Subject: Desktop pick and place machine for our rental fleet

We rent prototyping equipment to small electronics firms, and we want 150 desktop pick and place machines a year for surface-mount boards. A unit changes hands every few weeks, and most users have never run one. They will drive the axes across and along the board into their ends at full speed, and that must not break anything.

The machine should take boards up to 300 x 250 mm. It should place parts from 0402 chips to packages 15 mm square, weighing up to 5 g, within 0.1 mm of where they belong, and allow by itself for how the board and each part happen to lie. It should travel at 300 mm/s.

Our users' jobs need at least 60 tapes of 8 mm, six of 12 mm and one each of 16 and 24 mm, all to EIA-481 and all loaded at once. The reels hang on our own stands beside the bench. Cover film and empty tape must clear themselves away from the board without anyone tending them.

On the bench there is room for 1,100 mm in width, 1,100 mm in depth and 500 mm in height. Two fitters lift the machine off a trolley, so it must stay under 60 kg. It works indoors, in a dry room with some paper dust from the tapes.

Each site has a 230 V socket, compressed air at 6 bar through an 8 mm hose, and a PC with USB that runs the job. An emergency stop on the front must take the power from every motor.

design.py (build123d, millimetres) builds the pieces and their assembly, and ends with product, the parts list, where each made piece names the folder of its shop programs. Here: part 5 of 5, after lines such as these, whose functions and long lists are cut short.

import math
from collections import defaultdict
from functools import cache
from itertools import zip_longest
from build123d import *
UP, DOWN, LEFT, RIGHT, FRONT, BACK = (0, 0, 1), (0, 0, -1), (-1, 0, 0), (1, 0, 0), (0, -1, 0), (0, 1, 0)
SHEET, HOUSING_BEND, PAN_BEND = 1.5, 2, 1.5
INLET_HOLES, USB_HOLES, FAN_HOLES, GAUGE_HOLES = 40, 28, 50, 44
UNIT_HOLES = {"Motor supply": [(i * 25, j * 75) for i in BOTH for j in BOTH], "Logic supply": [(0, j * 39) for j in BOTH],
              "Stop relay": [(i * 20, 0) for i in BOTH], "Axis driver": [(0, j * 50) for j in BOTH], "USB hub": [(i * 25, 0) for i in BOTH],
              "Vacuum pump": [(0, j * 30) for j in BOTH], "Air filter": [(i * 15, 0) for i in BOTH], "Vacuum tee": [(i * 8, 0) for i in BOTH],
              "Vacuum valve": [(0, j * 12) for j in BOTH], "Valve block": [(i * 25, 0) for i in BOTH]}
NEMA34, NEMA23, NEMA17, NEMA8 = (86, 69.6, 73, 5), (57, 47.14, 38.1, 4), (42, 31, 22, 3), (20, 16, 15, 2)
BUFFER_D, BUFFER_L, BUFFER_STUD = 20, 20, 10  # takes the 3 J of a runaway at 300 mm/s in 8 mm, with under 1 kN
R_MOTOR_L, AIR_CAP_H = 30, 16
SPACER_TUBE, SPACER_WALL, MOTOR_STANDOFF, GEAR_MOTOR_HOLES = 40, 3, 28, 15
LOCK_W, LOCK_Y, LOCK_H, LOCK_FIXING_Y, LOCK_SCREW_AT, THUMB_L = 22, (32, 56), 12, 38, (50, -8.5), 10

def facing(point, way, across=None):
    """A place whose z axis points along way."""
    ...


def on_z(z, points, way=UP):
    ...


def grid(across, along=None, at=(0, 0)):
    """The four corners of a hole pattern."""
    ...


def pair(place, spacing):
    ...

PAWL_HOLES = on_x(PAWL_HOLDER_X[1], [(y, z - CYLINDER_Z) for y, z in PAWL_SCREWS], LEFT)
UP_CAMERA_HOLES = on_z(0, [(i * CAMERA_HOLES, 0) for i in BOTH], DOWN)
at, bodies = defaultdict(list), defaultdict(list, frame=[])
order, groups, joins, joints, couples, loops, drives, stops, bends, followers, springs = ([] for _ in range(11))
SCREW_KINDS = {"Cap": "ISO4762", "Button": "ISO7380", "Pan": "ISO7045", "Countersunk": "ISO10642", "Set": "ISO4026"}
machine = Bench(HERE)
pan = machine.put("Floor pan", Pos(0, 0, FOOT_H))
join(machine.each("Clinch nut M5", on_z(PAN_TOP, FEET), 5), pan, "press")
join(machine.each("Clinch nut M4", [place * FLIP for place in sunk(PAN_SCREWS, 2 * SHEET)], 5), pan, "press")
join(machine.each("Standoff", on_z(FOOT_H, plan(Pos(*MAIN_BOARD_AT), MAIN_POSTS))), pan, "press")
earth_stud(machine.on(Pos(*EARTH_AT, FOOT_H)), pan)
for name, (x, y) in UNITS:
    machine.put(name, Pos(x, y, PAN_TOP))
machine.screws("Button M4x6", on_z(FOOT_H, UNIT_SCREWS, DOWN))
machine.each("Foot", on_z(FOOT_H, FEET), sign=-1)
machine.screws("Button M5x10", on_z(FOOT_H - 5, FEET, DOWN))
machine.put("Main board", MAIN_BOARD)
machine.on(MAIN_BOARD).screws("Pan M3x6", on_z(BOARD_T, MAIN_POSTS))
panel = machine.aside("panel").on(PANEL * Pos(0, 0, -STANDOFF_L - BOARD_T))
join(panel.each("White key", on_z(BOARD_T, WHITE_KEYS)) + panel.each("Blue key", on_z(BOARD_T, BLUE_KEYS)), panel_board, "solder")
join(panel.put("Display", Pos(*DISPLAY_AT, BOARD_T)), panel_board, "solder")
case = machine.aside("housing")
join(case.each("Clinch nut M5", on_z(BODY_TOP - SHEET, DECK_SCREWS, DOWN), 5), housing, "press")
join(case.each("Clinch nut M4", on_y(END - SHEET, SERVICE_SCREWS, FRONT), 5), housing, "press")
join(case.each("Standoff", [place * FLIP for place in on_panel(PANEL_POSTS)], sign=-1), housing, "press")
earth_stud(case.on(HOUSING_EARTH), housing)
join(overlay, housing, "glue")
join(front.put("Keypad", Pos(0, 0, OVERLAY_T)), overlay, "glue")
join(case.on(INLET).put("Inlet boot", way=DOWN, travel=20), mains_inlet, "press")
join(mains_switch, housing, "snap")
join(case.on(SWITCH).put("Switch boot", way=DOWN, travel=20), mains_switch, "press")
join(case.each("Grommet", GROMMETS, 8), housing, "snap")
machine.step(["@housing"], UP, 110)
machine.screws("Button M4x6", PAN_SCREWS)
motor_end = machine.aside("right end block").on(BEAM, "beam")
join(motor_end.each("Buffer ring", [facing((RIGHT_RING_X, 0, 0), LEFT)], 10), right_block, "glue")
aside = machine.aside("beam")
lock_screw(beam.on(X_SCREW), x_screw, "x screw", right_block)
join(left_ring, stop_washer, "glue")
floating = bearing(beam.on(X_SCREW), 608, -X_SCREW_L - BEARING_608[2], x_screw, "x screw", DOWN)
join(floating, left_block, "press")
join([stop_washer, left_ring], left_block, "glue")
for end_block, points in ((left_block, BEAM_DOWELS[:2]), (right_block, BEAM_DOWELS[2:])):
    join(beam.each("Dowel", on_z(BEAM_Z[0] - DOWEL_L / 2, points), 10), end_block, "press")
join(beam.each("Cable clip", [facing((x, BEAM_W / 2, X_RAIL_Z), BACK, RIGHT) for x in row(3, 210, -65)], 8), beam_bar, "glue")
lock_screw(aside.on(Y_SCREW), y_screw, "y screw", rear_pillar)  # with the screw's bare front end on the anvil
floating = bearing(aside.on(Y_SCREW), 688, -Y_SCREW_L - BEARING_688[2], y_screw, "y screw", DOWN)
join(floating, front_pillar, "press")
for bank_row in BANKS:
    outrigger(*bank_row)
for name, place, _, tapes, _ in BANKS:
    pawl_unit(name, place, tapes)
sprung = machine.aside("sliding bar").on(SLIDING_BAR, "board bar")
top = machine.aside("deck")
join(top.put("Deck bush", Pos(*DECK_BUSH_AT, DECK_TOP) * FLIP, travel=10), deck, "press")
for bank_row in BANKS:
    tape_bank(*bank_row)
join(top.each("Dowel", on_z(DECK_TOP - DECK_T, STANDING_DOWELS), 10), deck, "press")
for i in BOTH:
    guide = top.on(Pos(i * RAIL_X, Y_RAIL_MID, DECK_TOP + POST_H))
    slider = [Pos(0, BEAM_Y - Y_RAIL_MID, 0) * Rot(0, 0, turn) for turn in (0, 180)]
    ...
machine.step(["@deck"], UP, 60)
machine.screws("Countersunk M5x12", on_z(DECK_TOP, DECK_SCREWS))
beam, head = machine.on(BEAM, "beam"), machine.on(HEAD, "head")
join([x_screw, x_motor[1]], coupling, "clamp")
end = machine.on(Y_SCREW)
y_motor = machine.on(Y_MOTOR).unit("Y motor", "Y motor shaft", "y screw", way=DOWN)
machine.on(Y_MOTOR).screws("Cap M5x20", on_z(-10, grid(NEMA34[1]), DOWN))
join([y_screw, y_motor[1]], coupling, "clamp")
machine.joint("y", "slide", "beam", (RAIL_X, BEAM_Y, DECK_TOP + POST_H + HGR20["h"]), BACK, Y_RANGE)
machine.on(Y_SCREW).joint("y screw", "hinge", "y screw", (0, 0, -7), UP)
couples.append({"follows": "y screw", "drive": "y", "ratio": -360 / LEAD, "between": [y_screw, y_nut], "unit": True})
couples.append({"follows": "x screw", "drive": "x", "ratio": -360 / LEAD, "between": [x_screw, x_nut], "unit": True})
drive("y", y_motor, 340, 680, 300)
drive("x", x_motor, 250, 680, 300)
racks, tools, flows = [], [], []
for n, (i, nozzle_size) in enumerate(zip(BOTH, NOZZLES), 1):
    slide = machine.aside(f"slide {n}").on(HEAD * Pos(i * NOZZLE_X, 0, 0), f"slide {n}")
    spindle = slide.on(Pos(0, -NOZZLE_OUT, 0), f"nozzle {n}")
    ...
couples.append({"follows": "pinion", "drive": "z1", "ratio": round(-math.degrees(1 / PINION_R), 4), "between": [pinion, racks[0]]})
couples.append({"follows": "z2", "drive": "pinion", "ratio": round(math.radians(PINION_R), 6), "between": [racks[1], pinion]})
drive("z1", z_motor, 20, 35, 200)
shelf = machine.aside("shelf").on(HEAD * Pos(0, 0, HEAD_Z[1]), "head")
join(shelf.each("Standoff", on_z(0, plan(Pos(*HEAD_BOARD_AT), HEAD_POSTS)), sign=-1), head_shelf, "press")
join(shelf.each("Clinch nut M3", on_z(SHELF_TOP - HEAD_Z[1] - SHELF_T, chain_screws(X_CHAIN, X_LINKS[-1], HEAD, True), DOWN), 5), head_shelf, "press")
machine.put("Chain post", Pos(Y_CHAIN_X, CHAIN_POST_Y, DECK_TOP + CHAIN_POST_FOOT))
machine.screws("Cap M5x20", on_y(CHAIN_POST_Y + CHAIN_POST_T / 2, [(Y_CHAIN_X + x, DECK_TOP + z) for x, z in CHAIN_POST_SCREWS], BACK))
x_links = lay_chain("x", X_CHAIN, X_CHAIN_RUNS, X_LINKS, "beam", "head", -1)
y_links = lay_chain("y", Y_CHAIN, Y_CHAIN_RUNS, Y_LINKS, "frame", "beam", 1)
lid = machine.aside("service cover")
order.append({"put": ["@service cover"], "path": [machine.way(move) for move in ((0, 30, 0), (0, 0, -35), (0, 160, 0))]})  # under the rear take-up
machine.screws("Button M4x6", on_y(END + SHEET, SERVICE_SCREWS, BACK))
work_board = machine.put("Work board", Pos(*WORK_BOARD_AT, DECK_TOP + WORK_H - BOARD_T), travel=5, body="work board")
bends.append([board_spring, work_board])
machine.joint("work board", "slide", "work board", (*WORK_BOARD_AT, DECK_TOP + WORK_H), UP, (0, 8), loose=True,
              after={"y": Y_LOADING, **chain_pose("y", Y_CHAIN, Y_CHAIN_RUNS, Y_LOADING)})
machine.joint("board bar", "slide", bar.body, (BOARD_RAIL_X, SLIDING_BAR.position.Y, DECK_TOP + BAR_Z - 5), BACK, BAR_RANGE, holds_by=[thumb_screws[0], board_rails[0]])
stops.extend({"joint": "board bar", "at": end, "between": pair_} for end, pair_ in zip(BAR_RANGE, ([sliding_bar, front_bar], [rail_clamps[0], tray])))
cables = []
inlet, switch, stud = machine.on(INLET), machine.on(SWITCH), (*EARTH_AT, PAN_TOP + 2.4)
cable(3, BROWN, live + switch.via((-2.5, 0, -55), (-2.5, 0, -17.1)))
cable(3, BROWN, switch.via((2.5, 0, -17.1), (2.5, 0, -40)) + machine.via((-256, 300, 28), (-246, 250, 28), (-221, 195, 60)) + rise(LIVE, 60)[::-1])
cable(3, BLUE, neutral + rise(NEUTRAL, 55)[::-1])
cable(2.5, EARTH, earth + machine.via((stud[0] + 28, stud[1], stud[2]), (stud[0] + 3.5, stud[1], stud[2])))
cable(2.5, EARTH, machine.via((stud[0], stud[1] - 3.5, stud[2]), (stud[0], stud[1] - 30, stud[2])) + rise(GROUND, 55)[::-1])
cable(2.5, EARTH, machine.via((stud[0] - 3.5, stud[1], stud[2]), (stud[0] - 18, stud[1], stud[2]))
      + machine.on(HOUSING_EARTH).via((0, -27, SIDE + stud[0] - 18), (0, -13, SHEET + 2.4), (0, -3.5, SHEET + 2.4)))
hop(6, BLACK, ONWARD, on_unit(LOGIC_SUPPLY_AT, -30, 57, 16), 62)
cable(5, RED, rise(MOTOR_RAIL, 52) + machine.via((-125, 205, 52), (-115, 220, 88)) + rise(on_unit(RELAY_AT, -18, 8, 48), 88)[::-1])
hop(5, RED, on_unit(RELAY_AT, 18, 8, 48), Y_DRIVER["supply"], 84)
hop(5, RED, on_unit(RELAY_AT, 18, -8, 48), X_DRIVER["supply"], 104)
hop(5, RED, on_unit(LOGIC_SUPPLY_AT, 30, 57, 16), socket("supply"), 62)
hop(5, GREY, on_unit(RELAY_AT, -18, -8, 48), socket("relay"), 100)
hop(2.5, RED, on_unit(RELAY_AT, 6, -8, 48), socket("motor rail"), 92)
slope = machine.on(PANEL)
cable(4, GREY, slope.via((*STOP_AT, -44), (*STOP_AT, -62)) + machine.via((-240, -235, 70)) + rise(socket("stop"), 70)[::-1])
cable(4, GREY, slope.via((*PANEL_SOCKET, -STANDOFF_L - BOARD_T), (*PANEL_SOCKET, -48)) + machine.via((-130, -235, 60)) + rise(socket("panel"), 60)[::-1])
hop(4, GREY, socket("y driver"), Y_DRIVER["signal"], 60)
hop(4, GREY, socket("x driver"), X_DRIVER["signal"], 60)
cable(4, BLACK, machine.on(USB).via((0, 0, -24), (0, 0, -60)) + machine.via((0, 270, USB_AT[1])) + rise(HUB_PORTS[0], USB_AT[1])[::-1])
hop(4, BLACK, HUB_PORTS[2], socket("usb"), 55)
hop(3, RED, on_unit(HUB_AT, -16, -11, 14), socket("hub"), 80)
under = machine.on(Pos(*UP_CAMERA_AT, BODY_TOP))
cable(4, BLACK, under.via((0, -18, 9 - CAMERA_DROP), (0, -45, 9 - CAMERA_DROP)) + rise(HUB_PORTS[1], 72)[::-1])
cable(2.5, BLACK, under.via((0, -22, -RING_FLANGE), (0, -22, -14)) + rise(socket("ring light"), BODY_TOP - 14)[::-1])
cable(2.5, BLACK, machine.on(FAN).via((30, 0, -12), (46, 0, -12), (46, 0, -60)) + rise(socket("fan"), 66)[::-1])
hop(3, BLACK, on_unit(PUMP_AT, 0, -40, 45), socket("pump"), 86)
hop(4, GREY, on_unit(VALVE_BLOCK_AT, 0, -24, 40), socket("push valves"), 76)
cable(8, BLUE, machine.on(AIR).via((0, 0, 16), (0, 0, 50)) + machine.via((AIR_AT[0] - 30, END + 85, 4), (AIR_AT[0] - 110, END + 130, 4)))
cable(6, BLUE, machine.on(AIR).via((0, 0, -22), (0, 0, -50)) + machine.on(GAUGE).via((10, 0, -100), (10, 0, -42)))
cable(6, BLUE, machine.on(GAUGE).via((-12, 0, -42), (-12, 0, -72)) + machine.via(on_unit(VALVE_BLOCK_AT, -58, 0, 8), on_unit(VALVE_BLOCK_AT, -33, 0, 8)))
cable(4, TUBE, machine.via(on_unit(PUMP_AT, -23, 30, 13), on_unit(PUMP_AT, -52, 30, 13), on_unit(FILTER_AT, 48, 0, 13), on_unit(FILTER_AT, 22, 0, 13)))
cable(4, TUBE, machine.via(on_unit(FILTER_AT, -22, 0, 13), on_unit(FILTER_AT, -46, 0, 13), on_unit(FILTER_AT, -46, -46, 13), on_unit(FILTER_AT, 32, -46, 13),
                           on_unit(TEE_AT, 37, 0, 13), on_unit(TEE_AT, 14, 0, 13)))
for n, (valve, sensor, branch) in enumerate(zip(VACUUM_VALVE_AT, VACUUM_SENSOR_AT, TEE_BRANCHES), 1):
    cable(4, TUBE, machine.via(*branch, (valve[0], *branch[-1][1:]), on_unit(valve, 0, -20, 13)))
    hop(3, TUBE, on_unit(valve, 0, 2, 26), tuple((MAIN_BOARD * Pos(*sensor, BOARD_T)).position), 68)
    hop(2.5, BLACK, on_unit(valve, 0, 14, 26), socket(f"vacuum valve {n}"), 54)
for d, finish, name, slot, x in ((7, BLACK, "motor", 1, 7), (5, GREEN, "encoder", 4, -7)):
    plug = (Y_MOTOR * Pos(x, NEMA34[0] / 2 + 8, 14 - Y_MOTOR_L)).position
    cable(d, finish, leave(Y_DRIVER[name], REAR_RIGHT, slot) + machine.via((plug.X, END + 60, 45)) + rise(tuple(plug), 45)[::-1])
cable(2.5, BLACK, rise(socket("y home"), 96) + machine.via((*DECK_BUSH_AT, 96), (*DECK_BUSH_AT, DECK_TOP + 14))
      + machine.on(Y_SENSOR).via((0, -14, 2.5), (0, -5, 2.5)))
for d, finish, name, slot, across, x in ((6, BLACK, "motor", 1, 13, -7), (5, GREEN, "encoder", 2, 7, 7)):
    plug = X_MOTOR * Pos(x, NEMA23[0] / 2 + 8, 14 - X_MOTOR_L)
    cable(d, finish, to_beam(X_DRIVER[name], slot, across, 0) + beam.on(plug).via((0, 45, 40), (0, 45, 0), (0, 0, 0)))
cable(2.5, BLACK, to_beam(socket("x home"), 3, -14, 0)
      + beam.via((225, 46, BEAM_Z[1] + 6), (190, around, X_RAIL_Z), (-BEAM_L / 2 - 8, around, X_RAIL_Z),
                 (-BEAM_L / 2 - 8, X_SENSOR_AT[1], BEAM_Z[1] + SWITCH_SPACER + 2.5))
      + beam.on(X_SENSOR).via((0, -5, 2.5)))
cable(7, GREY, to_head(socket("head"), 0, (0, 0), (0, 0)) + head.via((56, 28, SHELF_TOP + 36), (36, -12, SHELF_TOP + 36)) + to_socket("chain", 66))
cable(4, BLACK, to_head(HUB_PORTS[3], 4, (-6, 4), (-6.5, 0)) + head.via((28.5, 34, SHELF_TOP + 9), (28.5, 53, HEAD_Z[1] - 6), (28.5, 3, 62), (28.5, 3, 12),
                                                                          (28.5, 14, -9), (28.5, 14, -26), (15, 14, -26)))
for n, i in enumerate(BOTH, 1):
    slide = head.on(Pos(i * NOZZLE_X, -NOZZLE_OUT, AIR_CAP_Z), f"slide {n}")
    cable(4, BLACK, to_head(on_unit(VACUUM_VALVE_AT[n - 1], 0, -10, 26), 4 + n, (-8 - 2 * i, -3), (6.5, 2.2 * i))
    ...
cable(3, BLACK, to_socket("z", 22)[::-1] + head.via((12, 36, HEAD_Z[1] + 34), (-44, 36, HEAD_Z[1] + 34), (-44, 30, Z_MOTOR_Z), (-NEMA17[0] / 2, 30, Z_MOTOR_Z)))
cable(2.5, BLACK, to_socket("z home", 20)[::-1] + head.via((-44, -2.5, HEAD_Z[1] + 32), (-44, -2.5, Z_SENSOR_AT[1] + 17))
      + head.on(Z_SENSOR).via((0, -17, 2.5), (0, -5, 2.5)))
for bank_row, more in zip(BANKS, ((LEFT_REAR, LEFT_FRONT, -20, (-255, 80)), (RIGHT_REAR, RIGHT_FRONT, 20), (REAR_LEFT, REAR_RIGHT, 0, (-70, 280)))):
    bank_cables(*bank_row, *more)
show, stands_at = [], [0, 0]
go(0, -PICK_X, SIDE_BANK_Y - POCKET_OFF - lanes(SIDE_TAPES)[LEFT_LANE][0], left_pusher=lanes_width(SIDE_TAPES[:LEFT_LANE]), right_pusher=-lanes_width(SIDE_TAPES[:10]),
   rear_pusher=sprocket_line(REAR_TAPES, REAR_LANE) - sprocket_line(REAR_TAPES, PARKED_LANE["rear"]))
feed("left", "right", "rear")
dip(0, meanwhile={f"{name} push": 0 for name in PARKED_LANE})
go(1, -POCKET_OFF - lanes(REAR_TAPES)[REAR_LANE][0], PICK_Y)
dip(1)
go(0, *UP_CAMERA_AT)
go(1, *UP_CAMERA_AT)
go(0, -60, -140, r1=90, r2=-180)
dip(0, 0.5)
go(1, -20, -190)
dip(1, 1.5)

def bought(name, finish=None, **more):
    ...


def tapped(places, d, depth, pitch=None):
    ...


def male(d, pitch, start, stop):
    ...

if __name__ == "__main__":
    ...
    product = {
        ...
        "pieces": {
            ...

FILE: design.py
            "X coupling": bought("jaw coupling D25 L30, 6 x 8, clamp hubs", "aluminium", grams=32),
            "Y coupling": bought("jaw coupling D30 L35, 6 x 14, clamp hubs", "aluminium", grams=48),
            "Take-up coupling": bought("jaw coupling D25 L25, 8 x 8, clamp hubs", "aluminium", grams=26),
            "X motor": bought("closed-loop stepper motor NEMA 23, 2 N m, 36 V 4 A, encoder 1000 lines", "black plastic", grams=1150),
            "X motor shaft": bought("closed-loop stepper motor NEMA 23, 2 N m, 36 V 4 A, encoder 1000 lines", "steel", grams=44),
            "Y motor": bought("closed-loop stepper motor NEMA 34, 4.5 N m, 36 V 5 A, encoder 1000 lines", "black plastic", grams=2600),
            "Y motor shaft": bought("closed-loop stepper motor NEMA 34, 4.5 N m, 36 V 5 A, encoder 1000 lines", "steel", grams=205),
            "Stepper": bought("stepper motor NEMA 17, 0.28 N m, 24 V 1 A", "black plastic", grams=215, threads=tapped(on_z(0, grid(NEMA17[1])), 3, 4.5)),
            "Stepper shaft": bought("stepper motor NEMA 17, 0.28 N m, 24 V 1 A", "steel", grams=8),
            "R motor": bought("hollow-shaft stepper motor NEMA 8, 0.018 N m, 24 V 0.6 A", "black plastic", grams=55, threads=tapped(on_z(0, grid(NEMA8[1])) + on_z(-R_MOTOR_L, grid(NEMA8[1]), DOWN), 2, 4.5)),
            "R motor shaft": bought("hollow-shaft stepper motor NEMA 8, 0.018 N m, 24 V 0.6 A", "steel", grams=6),
            "Gear motor": bought("DC gear motor 24 V 6 W, 30 rpm, 1 N m", "black plastic", grams=520, threads=tapped(on_z(0, grid(2 * GEAR_MOTOR_HOLES)), 4, 9)),
            "Gear motor shaft": bought("DC gear motor 24 V 6 W, 30 rpm, 1 N m", "steel", grams=15),
            "Long gear motor": bought("DC gear motor 24 V 10 W, 30 rpm, 1.5 N m", "black plastic", grams=680, threads=tapped(on_z(0, grid(2 * GEAR_MOTOR_HOLES)), 4, 9)),
            "Long gear motor shaft": bought("DC gear motor 24 V 10 W, 30 rpm, 1.5 N m", "steel", grams=15),
            "Wheel spacer 4": bought("spacer 18 x 14.2 x 4", "white plastic", material="PA6"),
            "Wheel spacer 28": bought("spacer 18 x 14.2 x 28", "white plastic", material="PA6"),
            "Shaft end ring": bought("ORING 2.5x1"),
            "Nozzle ring": bought("ORING 4x1"),
            "Pulley": bought("timing pulley GT2, 20 teeth, bore 5", "brass", material="brass", threads=tapped([facing((0, 8, 7.5), BACK)], 3, 5.5)),
            "Idler": bought("idler pulley GT2 with ball bearings, bore 5", "brass", grams=6),
            "Idler sleeve": bought("idler pulley GT2 with ball bearings, bore 5", "steel", grams=2),
            "Side belt": bought("timing belt GT2 x 6, 988 long", "black rubber", material="rubber"),
            "Rear belt": bought("timing belt GT2 x 6, 868 long", "black rubber", material="rubber"),
            "Cylinder": bought("twin-rod air cylinder 6 x 10, double acting, 6 bar, with two meter-out throttle elbows", "aluminium", grams=38),
            "Cylinder rods": bought("twin-rod air cylinder 6 x 10, double acting, 6 bar, with two meter-out throttle elbows", "steel", grams=12, threads=tapped(PAWL_HOLES, 3, 6)),
            "X chain link": bought("cable chain 10 x 20", "black plastic", material="PA6-GF30"),
            "X chain fixed end": bought("cable chain 10 x 20", "black plastic", material="PA6-GF30"),
            "X chain moving end": bought("cable chain 10 x 20", "black plastic", material="PA6-GF30"),
            "Y chain link": bought("cable chain 15 x 30", "black plastic", material="PA6-GF30"),
            "Y chain fixed end": bought("cable chain 15 x 30", "black plastic", material="PA6-GF30"),
            "Y chain moving end": bought("cable chain 15 x 30", "black plastic", material="PA6-GF30"),
            "Home switch": bought("inductive proximity switch 8 x 23, top sensing, 24 V NPN", "black plastic", grams=3),
            "End-sensing home switch": bought("inductive proximity switch 8 x 23, end sensing, 24 V NPN", "black plastic", grams=3),
            "Switch spacer 1": bought("spacer 7 x 3.2 x 1", "steel", material="steel"),
            "Switch spacer 4": bought("spacer 7 x 3.2 x 4", "steel", material="steel"),
            "Cable clip": bought("self-adhesive cable clip 12 x 12", "black plastic", material="PA6"),
            "Tall bumper": bought("rubber buffer 20 x 20 with stud M6", "black rubber", grams=12, material="rubber", threads=male(6, 1, 0, -BUFFER_STUD)),
            "Buffer ring": bought("polyurethane buffer ring 24 x 15 x 10, 90 Shore A", "black rubber", material="rubber PU"),
            "Buffer washer": bought("washer DIN 433, 15 x 24 x 2.5", "zinc steel", material="steel"),
            "Fine nozzle": bought("SMT vacuum nozzle 0.7, bore 0.4, sprung tip", "blackened steel", grams=2),
            "Wide nozzle": bought("SMT vacuum nozzle 3.5, sprung tip", "blackened steel", grams=2),
            "Air fitting": bought("push-in fitting M5 x 4", "chrome", grams=3, threads=male(5, 0.8, 0, -4)),
            "Mast sleeve": bought("rubber end sleeve for tube 10", "#e6c619 plastic", material="rubber"),
            "Mast bush": bought("rubber cable bush for an 8 hole", "black rubber", material="rubber"),
            "Deck bush": bought("rubber cable bush for an 8 hole, bore 3", "black rubber", material="rubber"),
            "Switch boot": bought("insulating boot 19 x 13", "black rubber", material="rubber"),
            "Inlet boot": bought("insulating boot for a fused IEC C14", "black rubber", material="rubber"),
            "Thumb screw": bought("knurled thumb screw DIN 653 M3x10", "#d8b81c paint", grams=3, material="steel", threads=male(3, 0.5, 0, -THUMB_L)),
            "Down camera": bought("USB camera with lens and ring light, 5 V 1.5 W", "black plastic", grams=35),
            "Up camera": bought("USB camera with lens, 5 V 1 W", "black plastic", grams=40, threads=tapped(UP_CAMERA_HOLES, 3, 6)),

            "Ring light": bought("LED ring light 24 V 2 W", "white plastic", grams=18),
            "Motor supply": bought("power supply 230 V to 36 V 350 W, with fan", "zinc steel", grams=760, threads=tapped(on_z(0, UNIT_HOLES["Motor supply"], DOWN), 4, 5.5)),
            "Logic supply": bought("power supply 230 V to 24 V 100 W", "zinc steel", grams=340, threads=tapped(on_z(0, UNIT_HOLES["Logic supply"], DOWN), 4, 5.5)),
            "Stop relay": bought("power relay, coil 24 V 2 W, two contacts 25 A DC, 120 A inrush", "black plastic", grams=90, threads=tapped(on_z(0, UNIT_HOLES["Stop relay"], DOWN), 4, 5.5)),
            "Axis driver": bought("closed-loop stepper driver 36 V 6 A", "black plastic", grams=280, threads=tapped(on_z(0, UNIT_HOLES["Axis driver"], DOWN), 4, 5.5)),
            "USB hub": bought("self-powered USB hub, four ports of 0.5 A, 24 V 12 W", "black plastic", grams=35, threads=tapped(on_z(0, UNIT_HOLES["USB hub"], DOWN), 4, 5.5)),
            "Vacuum pump": bought("diaphragm vacuum pump 24 V 10 W, 80 kPa", "#303236 plastic", grams=290, threads=tapped(on_z(0, UNIT_HOLES["Vacuum pump"], DOWN), 4, 5.5)),
            "Air filter": bought("vacuum filter, 4 mm ports", "clear", grams=14, threads=tapped(on_z(0, UNIT_HOLES["Air filter"], DOWN), 4, 5.5)),
            "Vacuum tee": bought("push-in tee block, 4 mm ports", "aluminium", grams=22, threads=tapped(on_z(0, UNIT_HOLES["Vacuum tee"], DOWN), 4, 5.5)),
            "Vacuum valve": bought("3/2 solenoid valve 24 V 2 W, for vacuum", "black plastic", grams=45, threads=tapped(on_z(0, UNIT_HOLES["Vacuum valve"], DOWN), 4, 5.5)),
            "Valve block": bought("three 5/2 solenoid valves 24 V 1 W on a manifold, 7 bar", "aluminium", grams=240, threads=tapped(on_z(0, UNIT_HOLES["Valve block"], DOWN), 4, 5.5)),
            "Mains inlet": bought("mains inlet IEC C14 with fuse, 250 V 4 A", "black plastic", grams=25, threads=tapped(pair(Pos(0, 0, -SHEET), INLET_HOLES), 3, 5)),
            "USB socket": bought("USB B panel socket", "black plastic", grams=8, threads=tapped(pair(Pos(0, 0, -SHEET), USB_HOLES), 3, 5)),
            "Air regulator": bought("air regulator with the gauge in its knob, 7 bar", "aluminium", grams=130, threads=tapped(pair(Pos(0, 0, -SHEET), GAUGE_HOLES), 3, 6)),
            "Mains switch": bought("SWITCH rocker", "#b3202a plastic"),
            "Air inlet": bought("reducing bulkhead push-in union 8 to 6, M14x1", "chrome", grams=28, threads=male(14, 1, 0, -22)),
            "Air inlet nut": bought("panel nut M14x1", "chrome", grams=3, threads=tapped([Pos(0, 0, 4)], 14, 4, 1)),
            "Fan": bought("fan 60 x 20, 24 V 2 W", "black plastic", grams=40, threads=tapped(on_z(0, grid(FAN_HOLES)), 4, 20)),
            "Stop switch": bought("emergency stop button 22 mm, latching, two break contacts 24 V 5 A", "chrome", grams=40, threads=male(22, 1, 0, -16)),
            "Stop cap": bought("emergency stop button 22 mm, latching, two break contacts 24 V 5 A", "#e0231c plastic", grams=14),
            "Stop nut": bought("panel nut M22x1", "chrome", grams=4, threads=tapped([Pos(0, 0, 3)], 22, 3, 1)),
            "White key": bought("tactile switch 12 x 12 with white cap, 12 V 50 mA", "white plastic", grams=2),
            "Blue key": bought("tactile switch 12 x 12 with blue cap, 12 V 50 mA", "#2459a8 plastic", grams=2),
            "Display": bought("LED display module, eight digits, serial, 5 V 1 W", "#8c1420 plastic", grams=16),
            "Work board": bought("circuit board blank 180 x 140", "#1f8a5c plastic", grams=75, material="FR4", prop=True),
            "Foot": bought("rubber foot 32 x 12 with steel washer", "black rubber", material="rubber"),
            "Grommet": bought("rubber grommet 24 for a 30 hole", "black rubber", material="rubber"),
            "Clinch nut M3": bought("CLINCH M3"),
            "Clinch nut M4": bought("CLINCH M4"),
            "Clinch nut M5": bought("CLINCH M5"),
            "Standoff": bought("STANDOFF M3x12"),
            "Earth stud": bought("STUD M4x12"),
            "Earth washer": bought("toothed lock washer DIN 6797 M4", "zinc steel", material="steel"),
            "Earth nut": bought("ISO4032 M4"),
            "Dowel": bought("ISO2338 4x16"),
            "Long dowel": bought("ISO2338 4x32"),
            "Pawl pin": bought("ISO2338 3x16"),
            "Cam pin": bought("ISO2338 3x30"),
            **{name: bought(f"{SCREW_KINDS[name.split()[0]]} {name.split()[2]}") for name in at if " screw M" in name},
        },
        "bodies": dict(bodies),
        "joins": joins,
        "joints": joints,
        "stops": stops,
        "loops": loops,
        "couples": couples,
        "followers": followers,
        "springs": springs,
        "bends": bends,
        "drives": drives,
        "tools": tools,
        "cables": cables,
        "order": groups + order,
        "show": show,
        "spec": {"grams": 50000, "volts": 230, "watts": 300, "flows": flows},
    }
